**Kick-off: portable fusion splicer for single optical fibres**

Our installation crews and trade customers join fibres in street cabinets, stairwells and vans. They need a portable instrument that fuses two fibres with an electric arc, shows the result, and shrinks a protection sleeve over the joint. We plan 3,000 a year.

**Work**
- Fibre: 125 µm single-mode to ITU-T G.652, in 0.25 mm coating, 0.9 mm buffer or 3 mm cord. Our cleaver leaves 10 mm or more of bare glass.
- Mean loss on like fibres: 0.05 dB at most. Every joint is proof-pulled at 2 N.
- Sleeves: 40 and 60 mm long, up to 4 mm thick. The fitter holds the fibre with both hands while loading the sleeve, so neither is free to shut anything.
- The fitter must see both fibre ends before fusing, in a picture of at least 4.5 inches. It must tilt through 150 degrees, stay where it is put, and be readable from front or rear.

**Carrying and power**
- Stowed: within 180 mm wide, 215 mm deep and 170 mm high. Mass: 2.2 kg at most.
- Carried in one hand. The carrying point takes 60 N without permanent set.
- Battery: at least 45 Wh for a day away from mains, but under 100 Wh for aircraft cabins.
- Our 13.5 V, 5 A adapter has a 5.5 x 2.5 mm barrel plug. Data leaves by USB-A.

**Conditions and safety**
- -10 to 45 °C, damp air, drips on the controls, wind to 10 m/s, daily knocks.
- No arc voltage while the splice point is open. Fingers must not reach hot parts.
- The fitter changes battery and electrodes with at most one hand tool, without loose fasteners at the battery or readjusting the electrode gap.

**Cost**
Parts and assembly: 900 euros at most, with tooling recovered over two years. Processes and suppliers are open.

---

**What 0.05 dB asks of the alignment**

Loss from a sideways offset d is about 4.34 (d/w)² dB, with w = 5.2 µm for this fibre at 1550 nm. So 0.05 dB allows 0.56 µm, or 0.49 µm at 1310 nm, where w is 4.6 µm. Fixed V-grooves would be cheapest, but the fibre standard lets each core sit 0.6 µm off centre. Two opposite errors make 1.2 µm, or 0.23 dB. The fibres must therefore be moved under observation.

**One alignment axis for each fibre**

Both axes could sit under one fibre, with one slide on top of another. I give each fibre one axis instead. Each V-groove stands on an arm at 45 degrees, and the second mount is the first turned half round, so their movements cross at 90 degrees. One mould serves both.

The arm bends at a web 0.8 mm thick and 3 mm long. The groove is 20.5 mm from the web and the pusher 28.5 mm, so 0.3 mm at the pusher moves the groove 0.22 mm. The pusher has 0.9 mm to each stop. One turn of its 0.5 mm screw moves the groove 0.36 mm, so 0.5 µm is half a degree of screw, or 50 degrees of motor ahead of a 1:100 gearbox. A spring keeps the play on one side.

The mounts are PBT-GF30. Nylon takes up water, and a swelling of only 0.1% over the 19 mm from frame to fibre is 19 µm. The V-groove blocks are bought zirconia, glued in on one gauge wire.

**Feeding and pulling**

Each coating clamp rides on a bought miniature rail and moves 2 mm each way. The feed uses the same motor and brass screw as the alignment: four of each per unit, which serves the cost target.

A spring pushes each slider away from the arc. Its rate is 70,000 x 0.4⁴ / (8 x 4³ x 20) = 0.175 N/mm. Compressed 14.6 mm, it gives 2.6 N, and 2.2 to 2.9 N over the travel. When the screw backs off by the fibre's stretch and stops within its thread play, the spring alone loads the joint. The proof pull then does not depend on motor torque.

The fibre lies in a reversible steel seat. One face centres 0.25 mm coating, the other 0.9 mm buffer and the jacket of a 3 mm cord. The part of the groove that holds the glass ends 7 mm from the arc, so a 10 mm cleave clears it.

**Seeing and fusing**

Two views at 90 degrees are needed. One camera with a swinging mirror would need a fifth drive, so I use two cameras below the fibre, focused once at assembly, and a lamp board above. Each camera shifts 0.9 mm in its screw holes and is locked with a fibre in view.

The electrode tips stand 2.6 mm apart. A collar on each electrode bears on the rear of its brass holder and sets the gap, so a new electrode needs no adjustment. One M2.5 screw releases each cap. The frame is PPS-GF40: it insulates the live holders and keeps its shape in damp and heat.

**Keeping wind out and voltage off**

A moulded cover closes over the splice point, with foam where the fibres leave. Sprung feet in it press the glass into the grooves with about 0.2 N (0.1 N/mm x 2 mm), light enough for the fibre to slide. The cover swings forward 133 degrees. A magnet in its rim works a Hall switch under the deck, which tells the control board to cut the arc supply when the cover lifts.

**An oven that shuts itself**

The cover is 129 mm wide and the oven with its end clamps 134 mm. Side by side they need 263 mm against 180 mm allowed, so the oven goes behind.

With both hands taken, the fibre itself must do the closing. Each open end clamp holds a lever across the fibre's path. The taut fibre tips both clamps shut, and they take the lid down by its ears.

The sleeve lies in an aluminium trough over a 32 W ceramic heater regulated at 200 °C. The opening above it is 5.4 mm wide, which admits a 4 mm sleeve but no finger. Housing and lid are PPS-GF40 for the heat.

The fibre's passage through the lid is 3.6 mm wide and 4 mm high, and the slots in the housing are as wide. A 3 mm cord rests 0.3 mm up in the notches of the end walls, so its jacket reaches 3.3 mm. A passage 1.5 mm high, enough for thin coating, would be 1.8 mm too low for it.

**The body and what it costs**

A moulded outer shell would need a large tool with slides. At an estimated 30,000 euros over 6,000 units, that is 5 euros each before any plastic. I use two bent panels of 1.52 mm aluminium between a moulded deck and base, which do need their bosses, wells and bays. Deck, base and cover are flame-retardant PC-ABS. Rubber bumpers stand 11 mm out at the sides, beyond the handle's screw heads at 8.6 mm.

**Screen and handle**

A 4.3 inch display is too small, so I take the 5 inch size. It hangs in front of the body and turns up and over. Two friction inserts hold 0.4 N·m together. Even a 250 g screen with its centre 52 mm from the hinge needs only 0.13 N·m.

The handle is a 15 x 2.66 mm strap of soft 304 stainless, bent twice, that folds to the rear. With 60 N in the middle of a 145 mm span, the moment is 60 x 145 / 4 = 2,175 N·mm. Divided by a section modulus of 17.7 mm³, that is 123 MPa, about 60% of the yield strength.

**Battery**

Three cells in series charge from 13.5 V without a step-up converter; four reach 16.8 V. One string of three 18650 cells holds 29 Wh, too little. Two strings in parallel hold 11.1 V x 5.2 Ah = 57.7 Wh. The pack sits in a bay of the base behind a door with two captive screws, of the same recess size as the electrode caps' screws.

**Making it at 3,000 a year**

- Mouldings: walls mostly 2 to 2.5 mm, about 1 degree of draft, cored bosses, and slides for cross holes, such as those for pins, pivots and inserts.
- Panels, drive plate, sliders, trough and handle: laser-cut and bent. Holes close to bends, or in line with another piece, are drilled afterwards.
- Bumpers and key mats: compression moulded, with pockets open along the pull.
- Lead screws and spacers are turned, coating clamps and electrode holders milled, and the fibre seats metal injection moulded.
- Bought: motors, rails, cameras, display, cells, heater, arc module, grooves, electrodes, magnets and fasteners.

**Order of assembly**

1. Build the splicing module on its frame: rails, drives, sliders, clamps, flexures and electrodes, with the cameras last.
2. Build the oven. Hang oven, hinge, module, key mats, key board and cover on the deck.
3. Screw the control board and arc module to the base.
4. Add the body panel, then the front panel with its screen. Plug in the leads and close with the deck.
5. Fit bumpers, handle, battery and door, then calibrate.

**Check against the brief**

- Loss of 0.05 dB: to be tested. Movement and resolution are there; what the cameras resolve is not yet proven.
- Proof pull of 2 N: the spring gives at least 2.2 N; rail friction and the clamps' grip are to be tested. The 56 mm of fibre between the clamp pads stretches 2.2 x 56 / (72,000 x 0.0123) = 0.14 mm, more than the 0.1 mm or so of play in an M3 thread, so the firmware must first back the screw off by that much.
- Fibre types and 10 mm cleave: met for size at the splice; whether the clamp lids mark a 0.9 mm buffer is to be tested. Joints in 3 mm cord are missed in the oven: the passage through lid and housing clears the jacket, but the end clamps do not shut on it. The jacket holds their jaws 3 mm up, 10.5 mm from the hinge, which leaves the magnets, at 17 mm, 3 x 17 / 10.5 = 4.9 mm apart. Before release, a jaw must be worked out that shuts on the jacket as well as on thin coating, with no hand free to press it; the model does not have it yet. The shrinking time must be tested with the gaps that the passage leaves.
- Sleeves: met for size, with a 63 mm opening for 60 mm. Self-closing is to be tested.
- Picture: met for size and tilt, 5 inch for 4.5, tilting 180 degrees for 150. Seen from the rear the screen stands upside down, so the firmware, which is no part of this design, must turn the picture.
- Stowed size: met, 158 x 194 x 150 mm within 180 x 215 x 170 mm.
- Mass: met, about 1.8 kg of 2.2 kg allowed.
- Carrying 60 N: met for the strap; the pivots' threaded inserts in the deck are to be tested.
- Battery: met, 57.7 Wh, between 45 and 100 Wh. Adapter and USB: the rear panel has an opening for each socket, and the sockets go on the control board, which is drawn without them so far.
- Battery and electrode change: met, with one screwdriver.
- Wind, temperature, damp, drips and knocks: to be tested.
- Arc cut-off: the switch is provided, but the control board is still a bare plate. Its cut-off must be designed, then tested together with the lift at which it trips.
- Hot parts: the 5.4 mm opening keeps fingers off the trough; how hot the housing round it gets is to be tested. The hood round the opening is a miss: only 1.6 mm thick, it lies on the trough's rim, takes on much of its heat and is bare when the lid opens. It must be set off from the trough or shielded.
- 900 euros: not costed; parts, assembly and tooling spread over 6,000 units must be priced before release. Bent panels, one motor and screw type, shared flexure mounts and cameras without focus drives serve it.

Trade-offs I accept:
- With the screen turned fully over, the cover meets it at about 100 degrees.
- The fitter turns the fibre seats over by hand to change coating.
- There is no fan, so sleeves cool on a rack.
- The lamps' lead flexes each time the cover opens.
- The oven window is polycarbonate, which softens near 145 °C. This point is not settled: the window's temperature over repeated cycles must be measured, and if it comes near that, the window must be glass.

design.py (build123d, millimetres) builds the pieces and their assembly, and ends with product, the parts list, where each made piece names the folder of its shop programs. Its other words: bodies: what moves as one, the first standing still; joins: how the copies of a body hold; joints: a tree, each at 0 in the pose drawn; after: joints that move first; holds_by: the pair that keeps a setting, or hand, or load; flexible: thin and springy; stops: copies that meet at the end of a range; couples: gears, screws, belts and cables; followers: pushed along until they touch; springs: their two ends; cables: drawn only; order: each copy with the way it comes from, and how far; show: about six seconds of the product at work; limbs: a latch, tab or flap that bends as part of its piece; yearly: how many are made in a year; spec: the ratings, loads, sizes and flows of such a product; tools: tool points with their payload. Part 1 of 3:

FILE: design.py
"""Portable optical fibre fusion splicer with two feed axes, two alignment axes and a sleeve oven."""
from math import cos, radians, sin, sqrt, tan

from build123d import *


ADD, CUT, KEEP = Mode.ADD, Mode.SUBTRACT, Mode.INTERSECT
UP, DOWN, RIGHT, LEFT, BACK, FRONT = (0, 0, 1), (0, 0, -1), (1, 0, 0), (-1, 0, 0), (0, 1, 0), (0, -1, 0)
SIDES = (1, -1)
DRAFT, LOW_DRAFT, SHUT_OFF = 1, 0.6, 3  # the last where a mould's halves shut on each other
WALL, SHEET = 2, 1.52
FILLET, GATE_ROOM = WALL / 2, 0.6  # in the corners of mouldings; room for what is left of a gate
PILOT, BOSS, CLEAR = 2.3, 6, 3.2  # for tapping screws 2.9
SMALL_PILOT, SMALL_BOSS, SMALL_CLEAR = 1.75, 4.6, 2.4  # for tapping screws 2.2
MAGNET, SMALL_MAGNET, GLUE = (6, 3), (4, 2), 0.1

# Body: the front panel's face is y = 0
WIDTH, DEPTH, PANEL_BEND = 136, 150, 5
SIDE, CORNER = WIDTH / 2, PANEL_BEND + SHEET
INSIDE = SIDE - SHEET - 0.08  # the tabs of deck and base lie against the panels
TAB, PANEL_Z, SEAM_Y = 4, 32, 17.5
DECK_Z, DECK_T, CREASE_Y, SLOPE = 121, 3, 22, 25
UNDER_DECK = DECK_Z - DECK_T
DECK_SCREWS = [(11, 108), (135, 111)]  # y, z
BUMPER_SCREWS = [(11, 43), (130, 43), (19, 8.5)]
LEG_X, LEG_Z = (INSIDE - TAB - 4, INSIDE - 4), BUMPER_SCREWS[2][1] - 4.5  # the base's legs take the foot screws
BASE_Z, BASE_TOP, BASE_WALL, BASE_FILLET = 14, 36, 2.5, 1.25
PACK, PACK_Y, PACK_Z, PACK_PAD = (68, 112, 20), 78, BASE_Z + 2, (50, 30, 3)  # the pad presses the pack up
TRENCH_W, TRENCH_Y, PACK_PLUG, PACK_LEAD = 48, (11, 139.5), (25, 8, 8), (-17.5, 17.5)  # room for the pack's plug
FINGER_BAY, FINGER_BAY_Y = (94, 24), 103  # room to grip the pack by its sides
BAY_ROOF = PACK_Z + PACK[2]
BAY_TOP = BAY_ROOF + BASE_WALL
DOOR, DOOR_SCREWS, RETAINER_ROOM = (98, 136), [(s * 43, DEPTH / 2) for s in SIDES], 0.5  # washers behind the door keep the screws captive
BOARD, BOARD_Y, BOARD_Z, PCB = (104, 95), 100, 46, 1.6
BOARD_SCREWS = [(s * 30, y) for s in SIDES for y in (58, 126)]
PLUGS = {"battery": (-42.5, 58.5), "keys": (-16, 59), "display": (3.5, 59), "lamps": (19, 59), "arc": (42, 60), "oven": (40, 139), "front camera": (-10, 67.5), "rear camera": (8, 67.5),
         "right feed": (46, 78), "left feed": (-46, 78), "right align": (46, 100), "left align": (-46, 100), "cover": (-22, 111), "home": (12, 112), "bond": (24, 116)}  # on the control board
DC_X, USB_X = -14, 12  # sockets in the rear wall
ARC_UNIT, ARC_UNIT_AT, ARC_UNIT_EARS, EAR_T = (36, 24, 18), (6, 36), 22.5, 3
BUMPER_T, BUMPER_SLAB, BUMPER_BACK, BUMPER_Z, BUMPER_ENDS = 11, 8.5, 2.5, 8.5, (-6, 154)
BUMPER_SCREW, FOOT_SCREW = ((3, 5.5), (5, 2), (7, 2.2)), ((3, 4), (4, 6), (7, 2.2))  # their shoulders clamp past the rubber
BUMPER_WAVE = [(-6, 51), (6, 53), (21, 55.5), (35, 53), (52, 45), (66, 41.5), (80, 44), (98, 50.5), (115, 50), (134, 49), (154, 48.5)]

# Keys: x, y, diameter
RIB_PITCH, KEY_RISE, KEY_PLAY = 19, 2, 0.25
FUNCTION_KEY, LOW_KEY, HIGH_KEY, BLACK_KEY = (13, 13), (7.8, 9), (16.4, 9), (36, 9)  # y and diameter
FUNCTION_KEYS = [((i - 0.5) * RIB_PITCH, FUNCTION_KEY[0]) for i in range(4)]
LOW_KEYS = [(-i * RIB_PITCH - 3.5, LOW_KEY[0]) for i in (2.5, 1.5)]
HIGH_KEYS = [(-i * RIB_PITCH + 3.5, HIGH_KEY[0]) for i in (2.5, 1.5)]
BLACK_KEYS = [(-48, 31), (38, 35.5), (52.5, 40.5)]  # power, heat, start
KEYS = FUNCTION_KEYS + LOW_KEYS + HIGH_KEYS + BLACK_KEYS
RED_LED, GREEN_LED, LED_D = (-48, 40), (60.3, 18.3), 4
KEY_PLUG, LAMP_PLUG = (-28, 34), (8, 10)
KEY_BOARD_Z, SWITCH_H = 101, 7  # the board's top
KEY_Z = KEY_BOARD_Z + SWITCH_H
KEY_BOARD_SCREWS = [(s * x, y) for s in SIDES for x, y in ((19, 26.5), (57.5, 26.5), (30, 43))]
MAT_T, MAT_SEAM, WEB, MAT_POST, MAT_SQUEEZE = 1.2, 23.4, (1.2, 0.5), 4.5, 0.5  # the web round each key: width, thickness
WHITE_POSTS = [(x + RIB_PITCH / 2, 6.5) for x, y in LOW_KEYS + FUNCTION_KEYS] + [(x - RIB_PITCH / 2, 19) for x, y in HIGH_KEYS + FUNCTION_KEYS[1:]]
BLACK_POSTS = [(-39, 28), (-56, 38), (-39, 42), (29, 33), (46, 28), (43, 44), (59, 33)]

# Screen: its pieces are drawn about the hinge, y up and z toward the user
SCREEN_AXIS, BARREL_R = (-13, 103), 7.5
INNER_KNUCKLE, BARREL, OUTER_KNUCKLE = (21.5, 34.7), (35, 55.7), (56, 67.5)
SCREEN_W, SCREEN_TOP, SCREEN_BOTTOM, SCREEN_BACK = 128, -8.5, -97, 5.5
WINDOW, WINDOW_Y, APERTURE, APERTURE_Y = (115, 79, 1), -51.5, (109, 66), -49.5
DISPLAY, DISPLAY_Y = (120.7, 75.8, 4), APERTURE_Y - 2.2  # 5 inch 800 x 480 panel; its active area, 108 x 64.8, lies above its middle
SCREEN_FACE, SCREEN_GATE = 2.4, (8, 1.5)
DISPLAY_Z, DISPLAY_PAD, PAD_SQUEEZE = BARREL_R - SCREEN_FACE - DISPLAY[2], (106, 56, 2), 0.6
SCREEN_SCREWS = [(s * 45.5, y) for y in (-10.5, -92.4) for s in SIDES]
BRACKET_WEB, BRACKET_SCREW_X, BRACKET_SCREW_Z, SCREEN_LEAD = 5, 45.5, 102, (sum(INNER_KNUCKLE) / 2, SCREEN_AXIS[1])
LEAD_HOLE = 6  # for the leads of display and lamps
LEAD_MOUTH = LEAD_HOLE / 2 - SCREEN_AXIS[0] * tan(radians(SHUT_OFF))
GUARD_T, GUARD_TOP, GUARD_GROOVE_Y, GUARD_HOLE = 3, -64, SCREEN_BOTTOM + 1.5, 4.2
PIVOT_D, PIVOT_SHAFT, PIVOT_FLATS, CAP = 8, 6, 4, (11, 1.5)

# Wind cover
COVER_AXIS, KNUCKLE_R, COVER_PIN = (33, 127), 5.3, 3
FIXED_KNUCKLES, COVER_KNUCKLES, COVER_KNUCKLE_W = [(2.5, 13), (18, 26)], (-15.5, 0, 15.5), 4.4
HINGE_SCREWS, LAMP_LEAD = [(s * 21.5, 43) for s in SIDES], (8, 43)
LAMP_LEAD_TACK = (47.2, 138.5)  # y, z: the lamps' lead is tacked inside the hump with epoxy, and has its slack under the deck
COVER_TOP, COVER_SIDE, COVER_DRAFT = 150, 64.5, 4
SHELF_TOP, SHELF_R = 142, 130
NAME_PLATE = (43, 70.5, 94, 101)  # half width; y of its front, its rear corners and its crown
FIBRE_NOTCH, SEAL_SQUEEZE, SEAL_T = (12, 129), 1.2, 4
CATCH_MAGNETS, CATCH_GAP, SENSOR_MAGNET = [(s * 56.5, 96.5) for s in SIDES], 1.2, (-25, 99.5)  # 8 N lift the cover
COVER_SWITCH, COVER_SWITCH_AT = (10, 5, 3), (SENSOR_MAGNET[0], SENSOR_MAGNET[1] + 1.5)  # under the deck

# Splicing module, drawn about the arc: x along the fibre, y along the electrodes
ARC = (0, 78, 126)
FRAME_TOP, FRAME_T, FRAME = -19, 3, (65, 29)
FRAME_UNDER = FRAME_TOP - FRAME_T
FRAME_SCREWS = [(s * 46, t * 25) for s in SIDES for t in SIDES]
PLATE_Z, PLATE_SCREWS = -40, [(s * 28, t * 14.5) for s in SIDES for t in SIDES]
RAIL_X, RAIL_L, RAIL_PITCH, CARRIAGE_H, CARRIAGE_HOLES = 33, 38, 15, 8, (8, 12)  # miniature rail size 7
FEED, FEED_Z, FEED_MOTOR_X, LEAD = 2, -31, 40, 0.5
TAIL_X, SLIDER_W = INSIDE - TAB - FEED, 18
FEED_PIN, FEED_PIN_AT, FEED_PIN_SEAT = (3, 24), (11.5, -27), 2.98  # guides the feed spring, and is the home sensor's flag
FEED_PIN_HOLE = 3.6  # in the drive plate, drilled after bending; the pin runs clear in it
CLAMP_Z, CLAMP_L, CLAMP_Y = FRAME_TOP + CARRIAGE_H + SHEET, 28, (-14.5, 14.5)
CLAMP_AXIS, CLAMP_NOTCH_Y, LID_W, LID_T, CLAMP_MAGNET_Y, CLAMP_SEAT = (12, -2.5), 8.9, 20, 4, -10.5, -5
CLAMP_PAD, CLAMP_PIN_SEAT, CARRIAGE_TAP = (10, 5, 1), 2.03, 2.5
SEAT_W, SEAT_T, HORN, COATING, BUFFER, CORD, CORD_X = 6.4, 4, (2, 1.5), 0.25, 0.9, 3, 5.8  # the fibre seat, and what it holds
MOTOR_HOLES, HUB_GAP, HUB, SCREW_L, SET_SCREW_Z = 9, 3.6, (7, 10), 10, 3
ALIGN_AT, ALIGN = (10, 14), 0.9
PUSHER_D, PUSHER_NOSE, PUSHER_TOP, PUSHER_ARM = 6.6, 5, -16.5, (13.5, 2, 2.5)
SENSOR, SENSOR_SLOT, SENSOR_BASE, SENSOR_EAR = (5, 10, 6.5), 4, 1.5, 8.3
SENSORS = [(TAIL_X - FEED_PIN[1], FEED_PIN_AT[0]), (ALIGN_AT[0] + 6.6, ALIGN_AT[1])]  # feed, align
PUSHER_Z = PLATE_Z - SHEET + HUB_GAP + HUB[1] + ALIGN
FLEXURE, FLEXURE_W, BEAM_TOP, FLEXURE_SCREWS, RETURN_Y = -14.5, 6, -13, (-23.8, -18.8), 22
FLEXURE_POST, FLEXURE_POSTS = (2.5, 2.5), [(6, -24.3), (6, -18.5)]
GROOVE_BLOCK, GROOVE_X, PRESSER_X = (8, 5, 4), 7, 4.5
ELECTRODE_D, ELECTRODE_GAP, COLLAR, POST_Y, POST_W = 2, 2.6, (4, 2), (10.5, 22), 12.8
HOLDER_W, HOLDER_Y, HOLDER_T, HOLDER_SCREW, CAP_SCREW, HOLDER_LEAD = 12.7, (12, POST_Y[1]), 4, (-3.9, 19.7), (3.7, 16.5), (4.2, -2)
ARC_LEAD = (24, 23.5)
CAMERA_FAR, CAMERA_NEAR, CAMERA_D, CAMERA_HOLES, CAMERA_BODY, AIM = 44, 18, 7, 17, (24, 14, 8), 0.9  # a camera shifts by AIM each way
LAMP_Z, LAMP_BOARD, LAMP_SCREW_X, PRESSER_DROP, PRESSER_LIFT = 11, (42, 27), 16.5, 0.7, 1
PRESSER_COLLAR = LAMP_Z + PCB + PRESSER_DROP
PRESSER_D, PRESSER_SEAT, PRESSER_GATE = 5.1, PRESSER_COLLAR + 1.2, (1, 0.8)
COVER_ROOF = COVER_TOP - WALL - ARC[2]

# Sleeve oven
OVEN_W, OVEN_Y, OVEN_TOP, OVEN_AXIS, OVEN_MID = 124, (126, 149), 137.5, (149, 140.5), 138.5
OVEN_LUGS, LID_LUG, CLAMP_LUG, OVEN_STOP = [(41.5, 45.9), (54, 58.4)], (37, 41.2), (46.2, 53.7), 5.5
OVEN_PIN, OVEN_PIN_SEAT, OVEN_PIN_HOLE, TRIP_X, TRIP_L = (2, 22), 1.98, 2.2, (46.8, 48.8), 15
LID_TOP, LID_Y, END_CLAMP, END_TOP, END_UNDER = 145.5, (127.5, 146.3), (45.5, 67), 147, 142.7
OVEN_WINDOW, WINDOW_GATE = (74, 10), (4, 0.9)
CORD_WAY = (CORD + 0.6, CORD + 1)  # width and height of the fibre's passage, which clears a cord's jacket
JAW, JAW_X, LID_EAR = (9, 8), 54.5, (2.6, 3.5, 1.8)
OVEN_SCREWS = [(s * JAW_X, OVEN_MID) for s in SIDES]
OVEN_LEAD = (14, 7)  # a hole in the deck that passes the heater's plug
MAGNET_Y = 132
OVEN_MAGNETS = [(s * x, MAGNET_Y) for x in (41, JAW_X) for s in SIDES]  # for the lid, then for the end clamps
TROUGH_L, TROUGH_W, TROUGH_DEEP, TROUGH_T, TROUGH_RIM = 64, 6, 2.5, 0.61, 0.6  # a 60 mm sleeve lies on its floor, in line with the fibre
HEATER, CLIP_X, CLIP_W, CLIP_T, CLIP_BEND, CLIP_FOOT, CLIP_LEG, CLIP_ANGLE = (63, 7, 1.5), 36, 6, 0.38, 1.6, 4, 18, 12
HEATER_Z = OVEN_TOP - TROUGH_DEEP - HEATER[2]
CLIP_Z = HEATER_Z - CLIP_LEG * sin(radians(CLIP_ANGLE))
LOOP_X, LOOP_Y, LOOP_W, LOOP_D, LOOP_Z = 53, 127.7, 11, 1.8, 138.5

HANDLE_AXIS, HANDLE_W, HANDLE_T, HANDLE_BEND, HANDLE_REACH, HANDLE_NOSE = (75, 112.5), 15, 2.66, 4, 94, 6
SHOULDER, SHOULDER_L, SPACER = 6, 6, (13, 2.6)  # between spacer and strap, the shoulder leaves 0.74 for the wave washer, which is drawn flat
HANDLE_SCREW = (4, 5.5), (SHOULDER, SHOULDER_L), (10.5, 2.6)
HANDLE_X = SIDE + SHOULDER_L - HANDLE_T
GRIP_L = 128


def deck_z(y):
    return DECK_Z - max(CREASE_Y - y, 0) * tan(radians(SLOPE))


def at(point, way=UP, x=None):
    return Plane(point, x_dir=x, z_dir=way).location


def pull(sketch, z0, z1, draft=DRAFT, mode=ADD):
    """The sketch at z0, drawn up or down to z1 and narrowing by the draft."""
    way = Vector(0, 0, z1 - z0)
    solids = [Solid.extrude(Pos(Z=z0) * face, way) for face in sketch.faces()]
    if draft:
        solids = [s.draft([f for f in s.faces() if abs(f.normal_at().Z) < 0.5], Plane((0, 0, z0), z_dir=way), draft) for s in solids]
    return BasePartObject(Part(solids), mode=mode)


def block(xs, ys, zs, r=0, draft=DRAFT, mode=ADD):
    """A box between two values on each axis, full size at the first z, with upright edges of radius r."""
    with BuildSketch() as plan:
        with Locations((sum(xs) / 2, sum(ys) / 2)):
            size = abs(xs[1] - xs[0]), abs(ys[1] - ys[0])
            RectangleRounded(*size, r) if r else Rectangle(*size)
    return pull(plan.sketch, *zs, draft, mode)


def pocket(xs, ys, zs, r, mode=CUT, draft=DRAFT):
    """A cored hollow, open at the first z, whose corners are all round."""
    with BuildPart() as room:
        block(xs, ys, zs, r + 0.3 * draft, draft)
        fillet(room.edges().group_by(Axis.Z)[-1 if zs[1] > zs[0] else 0], r)
    return BasePartObject(room.part, mode=mode)


def peg(point, d, length, way=UP, draft=0, mode=ADD):
    """A round boss or hole from the point along the way."""
    plane, tip = Plane(point, z_dir=way), d / 2 - length * tan(radians(draft))
    solid = Solid.make_cone(d / 2, tip, length, plane) if draft else Solid.make_cylinder(d / 2, length, plane)
    return BasePartObject(solid, mode=mode)


def pilot(point, d, depth, way=UP):
    """A deep cored hole for a tapping screw, of diameter d half way along the thread."""
    return peg(point, d + 0.1, depth, way, LOW_DRAFT, CUT)


def across(points, xs, mode=ADD):
    """A polygon in y and z, drawn from one x to another."""
    face = Face(Wire.make_polygon([(min(xs), y, z) for y, z in points]))
    return extrude(face, abs(xs[1] - xs[0]), dir=RIGHT, mode=mode)


def vee(y, z, high, xs):
    """Cuts a 90 degree groove along x, from its root at y and z."""
    return across([(y - high, z + high), (y, z), (y + high, z + high)], xs, CUT)


def span(middle, size):
    return middle - size / 2, middle + size / 2


def sided(s, xs):
    return s * xs[0], s * xs[1]


def under_deck(drop, mode=ADD):
    """All that lies more than drop below the deck's top face."""
    return across([(-40, -20), (-40, deck_z(-40) - drop), (CREASE_Y, DECK_Z - drop), (DEPTH + 40, DECK_Z - drop), (DEPTH + 40, -20)], (-WIDTH, WIDTH), mode)

# ---------------------------------------------------------------- body

def make_deck():
    ax, ay, az = ARC
    with BuildPart() as ribs:
        for i in range(-3, 4):
            block(span(i * RIB_PITCH, 1.6), (1.5 if abs(i) == 3 else 3, CREASE_Y - 1), (100, DECK_Z + 2), 0.7, 0)
        under_deck(-1, KEEP)
        under_deck(1, CUT)
    with BuildPart() as inner:  # all that hangs under the plate
        rim = INSIDE - 0.4  # clear of the panel's stiff corners
        block((-rim, rim), (CREASE_Y + 2, DEPTH - SIDE + rim), (UNDER_DECK, UNDER_DECK - 3), PANEL_BEND, 0)
        block((1.5 - rim, rim - 1.5), (0, DEPTH - SIDE + rim - 1.5), (UNDER_DECK, UNDER_DECK - 3), PANEL_BEND - 1.5, 0, CUT)
        well = (UNDER_DECK, az + FRAME_TOP)
        block((-INSIDE, INSIDE), span(ay, 2 * FRAME[1]), well, 0, LOW_DRAFT)
        block(span(0, 2 * (INSIDE - WALL)), span(ay, 2 * (FRAME[1] - 1.7)), well[::-1], 0, LOW_DRAFT, CUT)
        for s in SIDES:
            tab = sided(s, (INSIDE - TAB, INSIDE))
            block(tab, (CORNER, 15.5), (UNDER_DECK, DECK_SCREWS[0][1] - 4.5), 0, LOW_DRAFT)
            block(sided(s, (INSIDE - WALL, INSIDE)), (15, CREASE_Y + 3), (UNDER_DECK, 110), 0, LOW_DRAFT)
            block(tab, span(DECK_SCREWS[1][0], 10), (UNDER_DECK, DECK_SCREWS[1][1] - 4.5), 0, LOW_DRAFT)
            block(tab, span(ay - 1.5, 16), well, 0, LOW_DRAFT)
            peg((s * ALIGN_AT[0], ay + s * RETURN_Y, UNDER_DECK), 2.6, 1.5, DOWN)
        for x, y in FRAME_SCREWS:
            peg((x, ay + y, UNDER_DECK), BOSS + 0.4, well[0] - well[1], DOWN, DRAFT)
        for x, y in KEY_BOARD_SCREWS:
            peg((x, y, UNDER_DECK), BOSS + 0.2, UNDER_DECK - KEY_BOARD_Z, DOWN, LOW_DRAFT)
        for x, y in HINGE_SCREWS:
            peg((x, y, UNDER_DECK), BOSS, 5, DOWN, DRAFT)
        for x, y in CATCH_MAGNETS:
            peg((x, y, UNDER_DECK), MAGNET[0] + 3.5, 2 + CATCH_GAP, DOWN)
        under_deck(DECK_T - 0.5, KEEP)
    with BuildPart() as deck:
        block((-SIDE, SIDE), (0, DEPTH), (100, DECK_Z + 1), CORNER, 0)
        under_deck(0, KEEP)
        fillet([e for e in deck.edges() if e.center().Z > deck_z(e.center().Y) - 0.01 and abs(e.center().X) + abs(e.center().Y - CREASE_Y) > 1], 0.8)
        under_deck(DECK_T, CUT)
        block(span(0, 92), (-1, 1.3), (100, DECK_Z), 0, 0, CUT)
        add([ribs.part, inner.part])
        for y in (113, 118, 123):  # cooling rack for finished sleeves
            block(span(0, 120), span(y, 2.2), (DECK_Z, DECK_Z + 1.2), 1, 15)
        for s in SIDES:  # the fibre leaves over these sills
            block(sided(s, (COVER_SIDE - 2.8, COVER_SIDE)), span(ay, FIBRE_NOTCH[0] - 2), (DECK_Z, az - 0.1), 0, COVER_DRAFT)
        vee(ay, az - CORD / sqrt(2), CORD, (-SIDE, SIDE))
        through = (UNDER_DECK, DECK_Z)
        for s in SIDES:  # splicing bay
            block(sided(s, (14.5, 51.7)), span(ay, 40), through, 1.5, 0, CUT)
        block(span(0, 34), span(ay, 34), through, 0, 0, CUT)
        block(span(0, CAP_W + 0.8), span(ay, 53), through, 1.5, 0, CUT)
        for places, (y, d) in ((FUNCTION_KEYS, FUNCTION_KEY), (LOW_KEYS, LOW_KEY), (HIGH_KEYS, HIGH_KEY), (BLACK_KEYS, BLACK_KEY)):
            with BuildSketch(mode=Mode.PRIVATE) as holes:
                with Locations(*places):
                    add(key_plan(y, d, KEY_PLAY))
            pull(holes.sketch, 100, DECK_Z + 2, 0, CUT)
        with BuildSketch(Plane.XY.offset(DECK_Z)) as dishes:  # shallow dishes round the black keys
            with Locations(*BLACK_KEYS):
                Circle(7)
            with Locations(RED_LED):
                Circle(3.8)
            with Locations((Vector(BLACK_KEYS[1]) + Vector(BLACK_KEYS[2])) / 2):
                Rectangle(10, 7, rotation=19)
        extrude(amount=-0.6, mode=CUT)
        for x, y in (RED_LED, GREEN_LED):
            peg((x, y, deck_z(y) - 4.5), LED_D + 0.3, 7, mode=CUT)
        for x, y in CATCH_MAGNETS:
            peg((x, y, DECK_Z), MAGNET[0] + GLUE, MAGNET[1] + CATCH_GAP, DOWN, mode=CUT)
        for x, y in FRAME_SCREWS:
            pilot((x, ay + y, well[1]), PILOT, 9)
        for x, y in KEY_BOARD_SCREWS:
            pilot((x, y, KEY_BOARD_Z), PILOT, 12)
        for x, y in HINGE_SCREWS:
            peg((x, y, DECK_Z), PILOT, 8, DOWN, mode=CUT)
        for (x, y), d in [*((p, CLEAR) for p in OVEN_SCREWS), (LAMP_LEAD, LEAD_HOLE)]:
            peg((x, y, DECK_Z), d, DECK_T, DOWN, mode=CUT)
        block(span(0, OVEN_LEAD[0]), span(OVEN_MID, OVEN_LEAD[1]), through, 1, 0, CUT)
        for s in SIDES:  # seats of the inserts
            for (y, z), d in [*((p, 4) for p in DECK_SCREWS), (HANDLE_AXIS, 5)]:
                peg((s * INSIDE, y, z), d, TAB, (-s, 0, 0), mode=CUT)
    return deck.part


PANEL_FRONT_Z = deck_z(0) - DECK_T
PANEL_CORNER = [(a, deck_z(CORNER * (1 - cos(radians(a)))) - DECK_T - (0.15 if a else 0)) for a in (0, 30, 60, 90)]  # degrees round the bend, height


def panel_band():
    """Both panels as one closed band that follows the deck's underside."""
    with BuildPart() as band:
        block((-SIDE, SIDE), (0, DEPTH), (PANEL_Z, DECK_Z), CORNER, 0)
        block((SHEET - SIDE, SIDE - SHEET), (SHEET, DEPTH - SHEET), (PANEL_Z, DECK_Z), PANEL_BEND, 0, CUT)
        under_deck(DECK_T, KEEP)
        block(span(0, WIDTH - 2 * CORNER), (-1, CORNER), (PANEL_FRONT_Z, DECK_Z), 0, 0, CUT)
        for s in SIDES:  # the edge climbs round the front corners, square to the sheet
            posts = [Plane((s * (SIDE - CORNER), CORNER, z + 5), x_dir=(s * sin(radians(a)), -cos(radians(a)), 0), z_dir=(cos(radians(a)), s * sin(radians(a)), 0)) for a, z in PANEL_CORNER]
            loft([post * Pos(X=CORNER - 1) * Face.make_rect(4, 10) for post in posts], ruled=True, mode=CUT)
        for (y, z), d in [*((p, 3.4) for p in DECK_SCREWS + BUMPER_SCREWS[:2]), (HANDLE_AXIS, 4.2)]:
            peg((-SIDE, y, z), d, WIDTH, RIGHT, mode=CUT)
    return band.part


def make_front_panel():
    with BuildPart() as panel:
        add(panel_band())
        split(bisect_by=Plane.XZ.offset(0.1 - SEAM_Y))
        for s in SIDES:  # for clinch nuts M3
            peg((s * BRACKET_SCREW_X, 0, BRACKET_SCREW_Z), 4.2, SHEET, BACK, mode=CUT)
        peg((SCREEN_LEAD[0], 0, SCREEN_LEAD[1]), LEAD_HOLE, SHEET, BACK, mode=CUT)  # the lead's grommet slides in from above
        block(span(SCREEN_LEAD[0], LEAD_HOLE), (0, SHEET), (SCREEN_LEAD[1], DECK_Z), 0, 0, CUT)
    return panel.part


PORTS = [(DC_X, BOARD_Z + PCB + 5.5, 11, 13), (USB_X, BOARD_Z + PCB + 4, 16, 9)]  # x, z, width, height: DC barrel 5.5 x 2.5 and USB-A
PORT_COVER, PORT_STUD, PORT_STUD_D, PORT_GRIP = (58, 17, 2), (30, PORTS[0][1]), 3.5, 0.15


def port_plan(grow=0):
    with BuildSketch(Plane.XZ.offset(-DEPTH)) as plan:
        for x, z, w, h in PORTS:
            with Locations((x, z)):
                RectangleRounded(w + 2 * grow, h + 2 * grow, 1 + grow)
        with Locations(PORT_STUD):
            Circle(PORT_STUD_D / 2)
    return plan.sketch


def make_port_cover():
    """A flap whose two plugs are tight in the sockets' openings; opened, it hangs by its stud."""
    (x, z), (length, high, thick) = PORT_STUD, PORT_COVER
    with BuildPart() as cover:
        with BuildSketch(Plane.XZ.offset(-DEPTH)):
            with Locations((x + 4 - length / 2, z)):
                RectangleRounded(length, high, 3)
        extrude(amount=-thick)
        extrude(port_plan(PORT_GRIP), SHEET, FRONT)
        peg((x, DEPTH - SHEET, z), PORT_STUD_D + 1.2, 2.5, FRONT, 20)
    return cover.part


def make_body_panel():
    with BuildPart() as panel:
        add(panel_band())
        split(bisect_by=Plane.XZ.offset(-0.1 - SEAM_Y), keep=Keep.BOTTOM)
        extrude(port_plan(), SHEET, FRONT, mode=CUT)
    return panel.part


def bay_plan(grow=0):
    with BuildSketch() as plan:
        with Locations((0, PACK_Y)):
            RectangleRounded(PACK[0] + 2, PACK[1] + 2, 2)
        with Locations((0, sum(TRENCH_Y) / 2)):
            RectangleRounded(TRENCH_W, TRENCH_Y[1] - TRENCH_Y[0], 2)
        with Locations((0, FINGER_BAY_Y)):
            RectangleRounded(*FINGER_BAY, 2)
        offset(amount=BASE_WALL + 2)  # out and back, which rounds the hollow corners
        offset(amount=grow - BASE_WALL - 2)
    return plan.sketch


def bay(grow=0):
    """The battery's room, or with its wall grown round it."""
    with BuildPart() as room:
        pull(bay_plan(grow), BASE_Z + grow, BAY_ROOF + grow, LOW_DRAFT)
        fillet(room.edges().group_by(Axis.Z)[-1], BASE_FILLET + grow)
    return room.part


def make_base():
    gap, corner = SIDE - INSIDE, PANEL_BEND + 1.5  # clear of the panels' stiff corners
    with BuildPart() as room:
        inset = gap + BASE_WALL
        block((inset - SIDE, SIDE - inset), (inset, DEPTH - inset), (BASE_TOP, BASE_Z + BASE_WALL), corner - BASE_WALL)
        add(bay(BASE_WALL), mode=CUT)
        fillet(room.edges().group_by(Axis.Z)[0], 1.5)
    with BuildPart() as base:
        block((-INSIDE, INSIDE), (gap, DEPTH - gap), (BASE_TOP, BASE_Z), corner)
        fillet(base.edges().group_by(Axis.Z)[0], 4)
        add(room.part, mode=CUT)
        floor = BASE_Z + BASE_WALL
        add(bay(BASE_WALL))  # battery bay
        for s in SIDES:
            for y, z in BUMPER_SCREWS[:2]:
                tab = sided(s, (INSIDE - TAB, INSIDE))
                block(tab, span(y, 9), (BASE_TOP, z + 4.5), 0, LOW_DRAFT)
                block(sided(s, (INSIDE - TAB - 0.25, INSIDE - 1.5)), span(y, 9.5), (floor - 1, BASE_TOP), 0, LOW_DRAFT)
            block(sided(s, LEG_X), span(BUMPER_SCREWS[2][0], 10), (BASE_Z + 1, LEG_Z), 0, LOW_DRAFT)
        for x, y in DOOR_SCREWS:
            peg((x, y, floor), 8.4, 5.3, UP, DRAFT)
        for x, y in BOARD_SCREWS:
            peg((x, y, BAY_TOP), BOSS, BOARD_Z - BAY_TOP, UP, DRAFT)
        for s in SIDES:
            peg((ARC_UNIT_AT[0] + s * ARC_UNIT_EARS, ARC_UNIT_AT[1], BAY_TOP), BOSS, BOARD_Z - BAY_TOP, UP, DRAFT)
        add(bay(), mode=CUT)
        for x, y in BOARD_SCREWS + [(ARC_UNIT_AT[0] + s * ARC_UNIT_EARS, ARC_UNIT_AT[1]) for s in SIDES]:
            pilot((x, y, BOARD_Z), PILOT, 8.6, DOWN)
        for x, y in DOOR_SCREWS:
            peg((x, y, BASE_Z), 6.6, RETAINER_ROOM, mode=CUT)
            peg((x, y, BASE_Z + RETAINER_ROOM), 4, 5.5, UP, DRAFT / 4, CUT)
        peg((*PACK_LEAD, BAY_TOP), 12, BASE_WALL + BASE_FILLET, DOWN, mode=CUT)  # passes the lead's in-line socket
        for s in SIDES:
            for (y, z), x in zip(BUMPER_SCREWS, (INSIDE, INSIDE, INSIDE - 4)):
                peg((s * x, y, z), 4, TAB, (-s, 0, 0), mode=CUT)
    return base.part


def make_battery_door():
    with BuildPart() as door:
        with BuildSketch():
            RectangleRounded(*DOOR, 6)
            with Locations(*[(x, 0) for x, y in DOOR_SCREWS]):
                Circle(1.7, mode=CUT)
        extrude(amount=-SHEET)
    return door.part


def make_pack_pad():
    return slab(PACK_PAD, 3)


def make_right_bumper():
    """Drawn lying on its back: x runs to the rear, y up, and z = 0 is the side panel."""
    y0, y1 = BUMPER_ENDS
    with BuildSketch() as outline:
        with BuildLine():
            Spline(*BUMPER_WAVE)
            Polyline(BUMPER_WAVE[-1], (y1, BUMPER_Z), (y0, BUMPER_Z), BUMPER_WAVE[0])
        make_face()
    with BuildPart() as bumper:
        pull(outline.sketch, -6, BUMPER_SLAB, 0)
        with BuildSketch(Plane.XZ):  # wraps the body's corners
            Polygon((y0, -1.5), (y0, 5), (y0 + 3.5, BUMPER_SLAB), (y1 - 4, BUMPER_SLAB), (y1, 4), (y1, -6), (DEPTH / 2, -6), (DEPTH / 2, -1.5), align=None)
            with Locations((DEPTH / 2, -SIDE)):
                RectangleRounded(DEPTH, WIDTH, CORNER, mode=CUT)
        extrude(amount=-60, mode=KEEP)
        with BuildSketch(Plane.XY.offset(BUMPER_SLAB)):  # raised frame
            with BuildLine():
                Spline(*[(max(min(y, 135), 3), z - 4) for y, z in BUMPER_WAVE[:1] + BUMPER_WAVE[2:-1]])
                Polyline((134, 45), (134, 14), (3, 14), (3, 47))
            make_face()
            with Locations(*BUMPER_SCREWS):
                Circle(5.8)
        extrude(amount=BUMPER_T - BUMPER_SLAB)
        with BuildSketch():  # front foot
            Polygon((4, BUMPER_Z + 1), (8, 0), (28, 0), (32, BUMPER_Z + 1), align=None)
        extrude(amount=BUMPER_SLAB + 1)
        block((116, 140), (0, BASE_Z), (-10, 3), 0, 0)  # rear foot, on which the base stands
        for y, x, low, top in ((y0, 3.5, 5.5, 50.5), (y0 + 1.5, 8, 5.5, 50.5), (0.8, 9.2, 7, 51.5), (137.5, 9.2, 8, 48.5), (143, 9.2, 8, 48), (149, 8.8, 8, 48)):  # corner ribs
            peg((y, low, x), 3.4, top - low, BACK)
        with BuildSketch(Plane.XY.offset(BUMPER_BACK)):  # pockets
            Polygon((12, 19), (112, 18), (112, 21), (132, 21), (132, 36), (12, 36), align=None)
            with Locations((7, 27.5)):
                Rectangle(3.5, 16)
            with BuildLine():
                Spline((17.5, 48.5), (28, 47.5), (42, 39.5))
                Polyline((42, 39.5), (17.5, 39.5), (17.5, 48.5))
            make_face()
            with Locations((97, 41.5)):
                SlotOverall(12, 3.5, rotation=8)
            with Locations((114, 41)):
                SlotOverall(14, 3.5)
            with Locations(*BUMPER_SCREWS):
                Circle(3.8)
        extrude(amount=BUMPER_T, mode=CUT)
        peg((*BUMPER_SCREWS[2], 0), 9, SIDE - INSIDE + 4, DOWN)  # reaches the leg of the base
        for (y, z), (shank, shoulder, head) in zip(BUMPER_SCREWS, (BUMPER_SCREW, BUMPER_SCREW, FOOT_SCREW)):
            peg((y, z, BUMPER_BACK), shoulder[0] + 0.2, 10, DOWN, mode=CUT)
        peg((*BUMPER_SCREWS[2], BUMPER_BACK), 7.3, 1, DOWN, mode=CUT)
    return bumper.part


def make_left_bumper():
    return mirror(make_right_bumper(), Plane.XY)


# ---------------------------------------------------------------- keys

def key_plan(y, d, grow=0):
    """Seen from above; on the slope it is shortened so that its face is round."""
    with BuildSketch() as plan:
        Ellipse(d / 2 + grow, d / 2 * cos(radians(SLOPE)) + grow) if y < CREASE_Y else Circle(d / 2 + grow)
    return plan.sketch


def key_mat(plan, keys, posts, led):
    """One sheet seals the keys' holes; its posts stand on the board and press it against the deck. Each key hangs in a thin web."""
    with BuildPart() as grooves:
        for (x, y), (row, d) in keys:
            pull(Pos(x, y) * (key_plan(row, d, WEB[0]) - key_plan(row, d)), KEY_BOARD_Z, DECK_Z, 0)
        under_deck(DECK_T + WEB[1], KEEP)
    with BuildPart() as mat:
        pull(plan, KEY_BOARD_Z, DECK_Z, 0)
        under_deck(DECK_T, KEEP)
        under_deck(DECK_T + MAT_T, CUT)
        add(grooves.part, mode=CUT)
        for (x, y), (row, d) in keys:
            face = Plane((x, y, deck_z(y) + KEY_RISE), x_dir=RIGHT).rotated((SLOPE if y < CREASE_Y else 0, 0, 0))
            with BuildPart(mode=Mode.PRIVATE) as key:
                pull(Pos(x, y) * key_plan(row, d), KEY_BOARD_Z, DECK_Z + 2 * KEY_RISE, 0)
                split(bisect_by=face, keep=Keep.BOTTOM)
                fillet(key.faces().sort_by(Axis.Z)[-1].edges(), 1)
                under_deck(DECK_T, CUT)
                peg((x, y, KEY_Z), 5, deck_z(y) - 1.5 - KEY_Z)  # stands on its switch
            add(key.part)
        for x, y in posts:
            with BuildPart(mode=Mode.PRIVATE) as post:
                peg((x, y, KEY_BOARD_Z - MAT_SQUEEZE), MAT_POST, 20)
                under_deck(DECK_T + WEB[1], KEEP)
            add(post.part)
        peg((*led, KEY_BOARD_Z), LED_D, 20, mode=CUT)
    return mat.part


def make_white_key_mat():
    with BuildSketch() as plan:
        Polygon((-59, 1.8), (-20, 1.8), (-18, 3.6), (61, 3.6), (61, MAT_SEAM - 0.2), (-59, MAT_SEAM - 0.2), align=None)
        with Locations(GREEN_LED):
            Circle(3.3)
    rows = ((FUNCTION_KEYS, FUNCTION_KEY), (LOW_KEYS, LOW_KEY), (HIGH_KEYS, HIGH_KEY))
    return key_mat(plan.sketch, [(place, size) for places, size in rows for place in places], WHITE_POSTS, GREEN_LED)


def make_black_key_mat():
    with BuildSketch() as plan:  # the board's bosses locate it
        half = [(62, MAT_SEAM + 0.2), (62, 48), (34, 48), (34, 38.5)]
        Polygon(*half, *[(-x, y) for x, y in reversed(half)], align=None)
        with Locations(*[(x, y - 2) for x, y in KEY_BOARD_SCREWS if y < 38]):
            SlotCenterToCenter(4, BOSS + 0.4, rotation=90, mode=CUT)
    return key_mat(plan.sketch, [(place, BLACK_KEY) for place in BLACK_KEYS], BLACK_POSTS, RED_LED)


KEY_BOARD_OUTLINE = [(-62, 4), *[(SCREEN_LEAD[0] + dx, y) for dx, y in ((-5, 4), (-5, 8), (5, 8), (5, 4))], (62, 4), (62, 47), (15, 47), (15, 31), (-15, 31), (-15, 47), (-62, 47)]
LED_PITCH = 2.54


def make_key_board():
    with BuildPart() as board:
        with BuildSketch() as plan:
            Polygon(*KEY_BOARD_OUTLINE, align=None)
            fillet(plan.vertices(), 1)
            with Locations(*KEY_BOARD_SCREWS):
                Circle(CLEAR / 2, mode=CUT)
            with Locations(RED_LED, GREEN_LED), GridLocations(1, LED_PITCH, 1, 2):
                Circle(0.45, mode=CUT)
        extrude(amount=PCB)
    return board.part


def make_control_board():  # its firmware is no part of this design
    with BuildPart() as board:
        with BuildSketch():
            RectangleRounded(*BOARD, 3)
            with Locations(*[(x, y - BOARD_Y) for x, y in BOARD_SCREWS]):
                Circle(CLEAR / 2, mode=CUT)
        extrude(amount=PCB)
    return board.part


# ---------------------------------------------------------------- screen

def knuckle(xs, r, back, top=None, mode=ADD):
    """A round nose about the x axis that runs back, with draft, to z = -back."""
    lean = back * tan(radians(DRAFT))
    with BuildPart() as part:
        peg((min(xs), 0, 0), 2 * r, abs(xs[1] - xs[0]), RIGHT)
        across([(-r, 0), (r, 0), (r + lean, -back), (-r - lean, -back)], xs)
        block(xs, (-30, 30), (-back, r + 1), 0, LOW_DRAFT, KEEP)
    return add(part.part, mode=mode)


def lead_way(mode=ADD):
    """A slot in the side of the right inner knuckle, open behind."""
    xs, r = (INNER_KNUCKLE[1] - WALL - FILLET - 0.5, INNER_KNUCKLE[1] + 1), LEAD_HOLE / 2
    with BuildPart() as way:
        peg((xs[0], 0, 0), LEAD_HOLE, xs[1] - xs[0], RIGHT)
        across([(-r, 0), (r, 0), (LEAD_MOUTH, SCREEN_AXIS[0]), (-LEAD_MOUTH, SCREEN_AXIS[0])], xs)
        block((0, xs[1]), span(0, 2 * BARREL_R), (SCREEN_AXIS[0], BARREL_R), 0, SHUT_OFF, KEEP)
    return add(way.part, mode=mode)

def make_screen_bracket():
    back = -SCREEN_AXIS[0]
    web = BRACKET_WEB - back
    with BuildPart() as hollow:  # in the inner knuckles
        for s in SIDES:
            knuckle(sided(s, (INNER_KNUCKLE[0] + WALL, INNER_KNUCKLE[1] - WALL)), BARREL_R - 2.8, back)
        fillet([e for e in hollow.edges() if e.center().Z > 1 - back and e.bounding_box().size.X < 1], FILLET)
    with BuildPart() as bracket:
        block(span(0, 2 * OUTER_KNUCKLE[1] - 6), (-14, BARREL_R), (-back, web), 0)
        block(span(0, 91.4), (5, BARREL_R), (-back, -back - 1.1), 0, 0)  # hooks over the front panel
        for s in SIDES:
            knuckle(sided(s, INNER_KNUCKLE), BARREL_R, back)
            knuckle(sided(s, OUTER_KNUCKLE), BARREL_R, back)
        add(hollow.part, mode=CUT)
        pocket(span(0, 2 * INNER_KNUCKLE[0] - 2), (-12, 4.5), (-back, web - WALL), FILLET)  # hollow behind
        for s in SIDES:
            pocket(sided(s, (OUTER_KNUCKLE[0] + WALL, OUTER_KNUCKLE[1] - WALL)), (-5.3, 5.3), (-back, -PIVOT_D / 2 - WALL), FILLET)
            pocket(sided(s, (INNER_KNUCKLE[0] + 1, OUTER_KNUCKLE[1] - 5)), (-12, -7.3), (-back, web - WALL), FILLET)
            for xs in ((INNER_KNUCKLE[1], BRACKET_SCREW_X - 5), (BRACKET_SCREW_X + 5, OUTER_KNUCKLE[0])):
                pocket(sided(s, xs), (-5.3, 4.5), (-back, web - WALL), FILLET)
            peg((s * BRACKET_SCREW_X, BRACKET_SCREW_Z - SCREEN_AXIS[1], web), 6.4, 2.6, DOWN, mode=CUT)
            peg((s * BRACKET_SCREW_X, BRACKET_SCREW_Z - SCREEN_AXIS[1], web), 3.4, BRACKET_WEB, DOWN, mode=CUT)
            peg((s * OUTER_KNUCKLE[0], 0, 0), PIVOT_D, 15, (s, 0, 0), mode=CUT)
            peg((s * (OUTER_KNUCKLE[1] - CAP[1]), 0, 0), CAP[0] + GLUE, 3, (s, 0, 0), mode=CUT)
        lead_way(CUT)  # the display's lead is laid in from below, plugs and all
        block((INNER_KNUCKLE[1], INNER_KNUCKLE[1] + 4), (-15, LEAD_MOUTH), (-back, web), 0, 0, CUT)
    return bracket.part


def screen_body(high, inset=0):
    """Half of the screen housing with its two barrels, from the seam at z = 0 to high."""
    way = 1 if high > 0 else -1
    with BuildPart() as body:
        block(span(0, SCREEN_W - 2 * inset), (SCREEN_BOTTOM + inset, SCREEN_TOP - inset), (0, high - way * (inset and (SCREEN_FACE if way > 0 else WALL))), 6 - inset)
        fillet(body.edges().group_by(Axis.Z)[-1 if way > 0 else 0], 2.5 - inset * 0.75)
        for s in SIDES:
            xs = sided(s, (BARREL[0] + inset, BARREL[1] - inset * 2))
            r = BARREL_R - (inset and SCREEN_FACE)
            with BuildPart(mode=Mode.PRIVATE) as barrel:
                peg((min(xs), 0, 0), 2 * r, abs(xs[1] - xs[0]), RIGHT)
                across([(0, 0), (0, way * min(r, abs(high) - inset)), (-14, way * min(r, abs(high) - inset)), (-14, 0)], xs)
                block(xs, (-20, 20), (0, way * 10), 0, LOW_DRAFT, KEEP)
            add(barrel.part)
    return body.part


def pivot_seats():
    """Each half holds half of the pivot's flats; the right barrel also passes the display's lead."""
    seats = [block(sided(s, (BARREL[1] - 2 * WALL - 1, BARREL[1] + 1)), span(0, PIVOT_FLATS), span(0, PIVOT_SHAFT), 0, 0, CUT) for s in SIDES]
    return seats + [peg((BARREL[0] - 1, 0, 0), LEAD_HOLE, WALL + 2, RIGHT, mode=CUT)]


def make_screen_front():
    inner = BARREL_R - SCREEN_FACE
    with BuildPart() as shell:
        add(screen_body(BARREL_R))
        add(screen_body(BARREL_R, WALL), mode=CUT)
        for x, y in SCREEN_SCREWS[2:]:  # ties the boss to the wall
            block(span(x, SMALL_BOSS), (y, SCREEN_BOTTOM + WALL - 0.5), (inner + 0.5, 0), 0)
        for x, y in SCREEN_SCREWS:
            peg((x, y, inner), SMALL_BOSS + 0.4, inner + SCREEN_BACK - WALL, DOWN, DRAFT)
            pilot((x, y, WALL - SCREEN_BACK), SMALL_PILOT, 8.3)
        for s in SIDES:  # ribs that locate the display
            block(sided(s, (DISPLAY[0] / 2 + 0.2, SCREEN_W / 2 - 1.5)), span(DISPLAY_Y, 1.5), (inner, inner - 3), 0, 0)
            block(span(0, 60), span(DISPLAY_Y + s * (DISPLAY[1] / 2 + 0.9), 1.4), (inner, inner - 3), 0, 0)
        block(span(0, WINDOW[0] + 0.3), span(WINDOW_Y, WINDOW[1] + 0.3), (BARREL_R - WINDOW[2], BARREL_R), 2, 0, CUT)
        block(span(0, APERTURE[0]), span(APERTURE_Y, APERTURE[1]), (inner, BARREL_R), 0.5, 0, CUT)
        pivot_seats()
    return shell.part


def make_screen_back():
    with BuildPart() as shell:
        add(screen_body(-SCREEN_BACK))
        add(screen_body(-SCREEN_BACK, WALL), mode=CUT)
        for x in (-50, -17, 17, 50):  # ribs that back the display
            block(span(x, 1.4), span(DISPLAY_Y, 60), (WALL - SCREEN_BACK, DISPLAY_Z - DISPLAY_PAD[2] + PAD_SQUEEZE), 0, LOW_DRAFT)
        for x, y in SCREEN_SCREWS:
            peg((x, y, -SCREEN_BACK), SMALL_CLEAR, WALL, mode=CUT)
        pivot_seats()
    return shell.part


def make_screen_window():
    with BuildPart() as window:
        block(span(0, WINDOW[0]), span(0, WINDOW[1]), (0, WINDOW[2]), 2, 0)
    return window.part


def make_display_pad():
    return slab(DISPLAY_PAD, 3)


GUARD_FRONT, GUARD_BACK = BARREL_R + GUARD_T, -SCREEN_BACK - WALL
GUARD_OPENINGS = [(WINDOW_Y - WINDOW[1] / 2, GUARD_FRONT), (SCREEN_BOTTOM + 10, GUARD_BACK)]  # the y of each sill, and the z of its face


def guard_room(mode=ADD):
    return [block(span(0, SCREEN_W), (SCREEN_BOTTOM, 10), (-SCREEN_BACK, BARREL_R), 6, 0, mode),
            block(span(0, SCREEN_GATE[0] + 2), (SCREEN_BOTTOM - GATE_ROOM, 0), span(0, 2 * SCREEN_GATE[1] + 2), 0, 0, mode),  # clears the shells' gates
            *(block(span(0, WINDOW[0]), (y, 10), (0, z), 2, 0, mode) for y, z in GUARD_OPENINGS)]


def make_screen_guard():
    bottom, front, back = SCREEN_BOTTOM - GUARD_T - 1, GUARD_FRONT, GUARD_BACK
    with BuildPart() as guard:
        block(span(0, SCREEN_W + 2 * GUARD_T + 1), (bottom, 0), (back, front), 9, 0)
        fillet(guard.edges().group_by(Axis.Z)[-1], 3)
        guard_room(CUT)
        split(bisect_by=Plane.XZ.offset(-GUARD_TOP))
        chamfer(guard.faces().filter_by(Axis.Y).group_by(Axis.Y)[-1].edges(), 0.6)
        block(span(0, WINDOW[0]), span(GUARD_GROOVE_Y, 3), (front - 1, front), 1.4, 0, CUT)
        for x, y in SCREEN_SCREWS[2:]:  # the screws' heads keep it from sliding off
            peg((x, y, back), GUARD_HOLE, WALL, mode=CUT)
    return guard.part


def make_pivot_cap():
    with BuildPart() as cap:
        peg((0, 0, 0), CAP[0], CAP[1] + 0.5)
        chamfer(cap.edges().sort_by(Axis.Z)[-1], 0.3)
        peg((0, 0, CAP[1]), 8, 0.5, mode=CUT)
    return cap.part


# ---------------------------------------------------------------- wind cover

def cover_body(inset=0):
    """The cover's outer shape, or its room: a low tier with a shelf, the crown, and the hump over the hinge."""
    foot = DECK_Z - inset
    grow = inset * tan(radians(COVER_DRAFT)) - inset

    def tier(half, arcs, top, radius):
        with BuildSketch() as plan:
            with BuildLine():
                for piece in arcs:
                    ThreePointArc(*piece)
                for piece in half:
                    Polyline(*piece)
                    Polyline(*[(-x, y) for x, y in piece])
            make_face()
            fillet(plan.vertices(), radius)
            if grow:
                offset(amount=grow)
        return pull(plan.sketch, foot, top - inset, COVER_DRAFT)

    with BuildPart() as low:
        tier([[(COVER_SIDE, 59.5), (COVER_SIDE, 104.5), (0, 104.5)]], [[(-COVER_SIDE, 59.5), (0, 43.5), (COVER_SIDE, 59.5)]], 146, 6)
        peg((-WIDTH, 75, SHELF_TOP - SHELF_R), 2 * (SHELF_R - inset), 2 * WIDTH, RIGHT, mode=KEEP)
        fillet([e for e in low.edges() if e.bounding_box().min.Z > DECK_Z + 5], 2.5 - inset * 0.75)
    with BuildPart() as crown:
        tier([[(0, 60.5), (COVER_SIDE - 0.2, 60.5), (COVER_SIDE - 0.2, 88), (54.5, 88), (50, 99)]], [[(-50, 99), (0, 107.5), (50, 99)]], COVER_TOP, 4.3)
        fillet(crown.edges().group_by(Axis.Z)[-1], 2.1 - inset * 0.75)
    with BuildPart() as hump:
        with BuildSketch(Plane.YZ):
            with BuildLine():
                nose = 30 - inset
                Polyline((42 + inset, 135.5 - inset), (nose, 131.5 - inset), (nose, foot), (70, foot), (70, COVER_TOP - inset), (64, COVER_TOP - inset))
                TangentArc((64, COVER_TOP - inset), (42 + inset, 135.5 - inset), tangent=(-1, 0))
            make_face()
        extrude(amount=40, both=True)
        block(span(0, 2 * (29 + grow)), (0, 100), (foot, 160), 0, COVER_DRAFT + 2, KEEP)
        fillet([e for e in hump.edges() if abs(e.center().X) > 20 and e.bounding_box().min.Z > DECK_Z + 5], 2.1 - inset * 0.75)
    body = low.part + crown.part + hump.part
    return body if inset else body.fillet(FILLET, new_edges(low.part, crown.part, hump.part, combined=body))


def name_plate_plan(grow=0):
    w, front, rear, crown = NAME_PLATE
    with BuildSketch() as plan:
        with BuildLine():
            Polyline((w, rear), (w, front), (-w, front), (-w, rear))
            ThreePointArc((-w, rear), (0, crown), (w, rear))
        make_face()
        fillet(plan.vertices(), 1)
        if grow:
            offset(amount=grow)
    return plan.sketch


def fibre_notch(s, mode=ADD):
    return block(sided(s, (COVER_SIDE - 4, COVER_SIDE + 2)), span(ARC[1], FIBRE_NOTCH[0]), (DECK_Z, FIBRE_NOTCH[1]), 0, SHUT_OFF, mode)


def make_wind_cover():
    (hy, hz), (ax, ay, az) = COVER_AXIS, ARC
    roof = COVER_TOP - WALL
    with BuildPart() as posts:
        for x, y in CATCH_MAGNETS + [SENSOR_MAGNET]:
            peg((x, y, DECK_Z), MAGNET[0] + 2.6, 28, UP, -LOW_DRAFT)
        block(span(0, 2 * PRESSER_X + 8.5), span(ay, 8.5), (az + LAMP_Z + PCB, COVER_TOP), 4.1, -DRAFT)
        for s in SIDES:
            peg((s * LAMP_SCREW_X, ay, az + LAMP_Z + PCB), SMALL_BOSS, 11, UP, -DRAFT)
        add(cover_body(WALL / 2), mode=KEEP)
    with BuildPart() as cover:
        add(cover_body())
        add(cover_body(WALL), mode=CUT)
        add(posts.part)
        relief = KNUCKLE_R + 0.5
        across([(20, DECK_Z - 1), (20, 140), (hy + 2.4, 140), (hy + 2, hz + 5), (hy + relief, hz), (hy + relief + 0.4, DECK_Z - 1)], (-40, 40), CUT)
        peg((-40, hy, hz), 2 * relief, 80, RIGHT, mode=CUT)
        for x in COVER_KNUCKLES:
            with BuildPart(mode=Mode.PRIVATE) as lug:
                peg((x - COVER_KNUCKLE_W / 2, hy, hz), 2 * KNUCKLE_R, COVER_KNUCKLE_W, RIGHT)
                across([(hy, hz), (hy + 1.5, hz + 5), (hy + 8.5, hz + 7), (hy + 8.5, hz + 2), (hy + 4, hz - 3)], span(x, COVER_KNUCKLE_W))
                block(span(x, COVER_KNUCKLE_W), (20, 50), (hz + 7, hz - 7), 0, LOW_DRAFT, KEEP)
            add(lug.part)
        peg((-30, hy, hz), COVER_PIN + 0.2, 60, RIGHT, mode=CUT)
        pull(name_plate_plan(0.15), COVER_TOP - 0.4, COVER_TOP, 0, CUT)
        for s in SIDES:
            fibre_notch(s, CUT)
            peg((s * PRESSER_X, ay, az + LAMP_Z + PCB), PRESSER_D + 2 * GATE_ROOM, PRESSER_DROP + PRESSER_GATE[1] + PRESSER_LIFT, UP, LOW_DRAFT, CUT)  # the presser's gate moves in here
            peg((s * PRESSER_X, ay, az + LAMP_Z + PCB), PRESSER_D + 0.3, roof - az - LAMP_Z - PCB, UP, LOW_DRAFT, CUT)
            peg((s * LAMP_SCREW_X, ay, az + LAMP_Z + PCB), SMALL_PILOT, roof - az - LAMP_Z - PCB, mode=CUT)
        for (x, y), deep in zip(CATCH_MAGNETS + [SENSOR_MAGNET], (15.5, 15.5, 24)):
            peg((x, y, DECK_Z), MAGNET[0] + GLUE, MAGNET[1], mode=CUT)
            peg((x, y, DECK_Z), MAGNET[0] - 1, deep, UP, LOW_DRAFT, CUT)
    return cover.part


def make_name_plate():
    with BuildPart() as plate:
        pull(name_plate_plan(), 0, 0.5, 0)
    return plate.part


def make_fibre_seal():
    with BuildPart() as seal:
        block(span(0, FIBRE_NOTCH[0] - 0.8), (0, FIBRE_NOTCH[1] - ARC[2] + SEAL_SQUEEZE), (0, SEAL_T), 0.5, 0)
    return seal.part


def make_cover_hinge():
    """Four fixed knuckles on a flange that lies under the cover; the sills in front stop the open cover."""
    hy, hz = COVER_AXIS
    with BuildPart() as hinge:
        block(span(0, 2 * FIXED_KNUCKLES[1][1]), (hy + KNUCKLE_R + 1, 47), (DECK_Z, DECK_Z + WALL), 1, 0)
        for s in SIDES:
            for xs in FIXED_KNUCKLES:
                with Locations(Pos(0, hy, hz)):
                    knuckle(sided(s, xs), KNUCKLE_R, hz - DECK_Z)
                block(sided(s, xs), (hy - KNUCKLE_R - 1, hy + KNUCKLE_R + 3), (DECK_Z, DECK_Z + WALL), 0, 0)
                block(sided(s, (xs[0] + 1.8, xs[1] - 1.8)), span(hy, 7), (DECK_Z, DECK_Z + 2.8), 0.5, 0, CUT)
        peg((-30, hy, hz), COVER_PIN, 60, RIGHT, mode=CUT)
        for x, y in HINGE_SCREWS:
            peg((x, y, DECK_Z), CLEAR, WALL, mode=CUT)
        block(span(LAMP_LEAD[0], LEAD_HOLE), (LAMP_LEAD[1] - 1.8, 50), (DECK_Z, DECK_Z + WALL), 1.5, 0, CUT)  # open for the lamps' lead
    return hinge.part
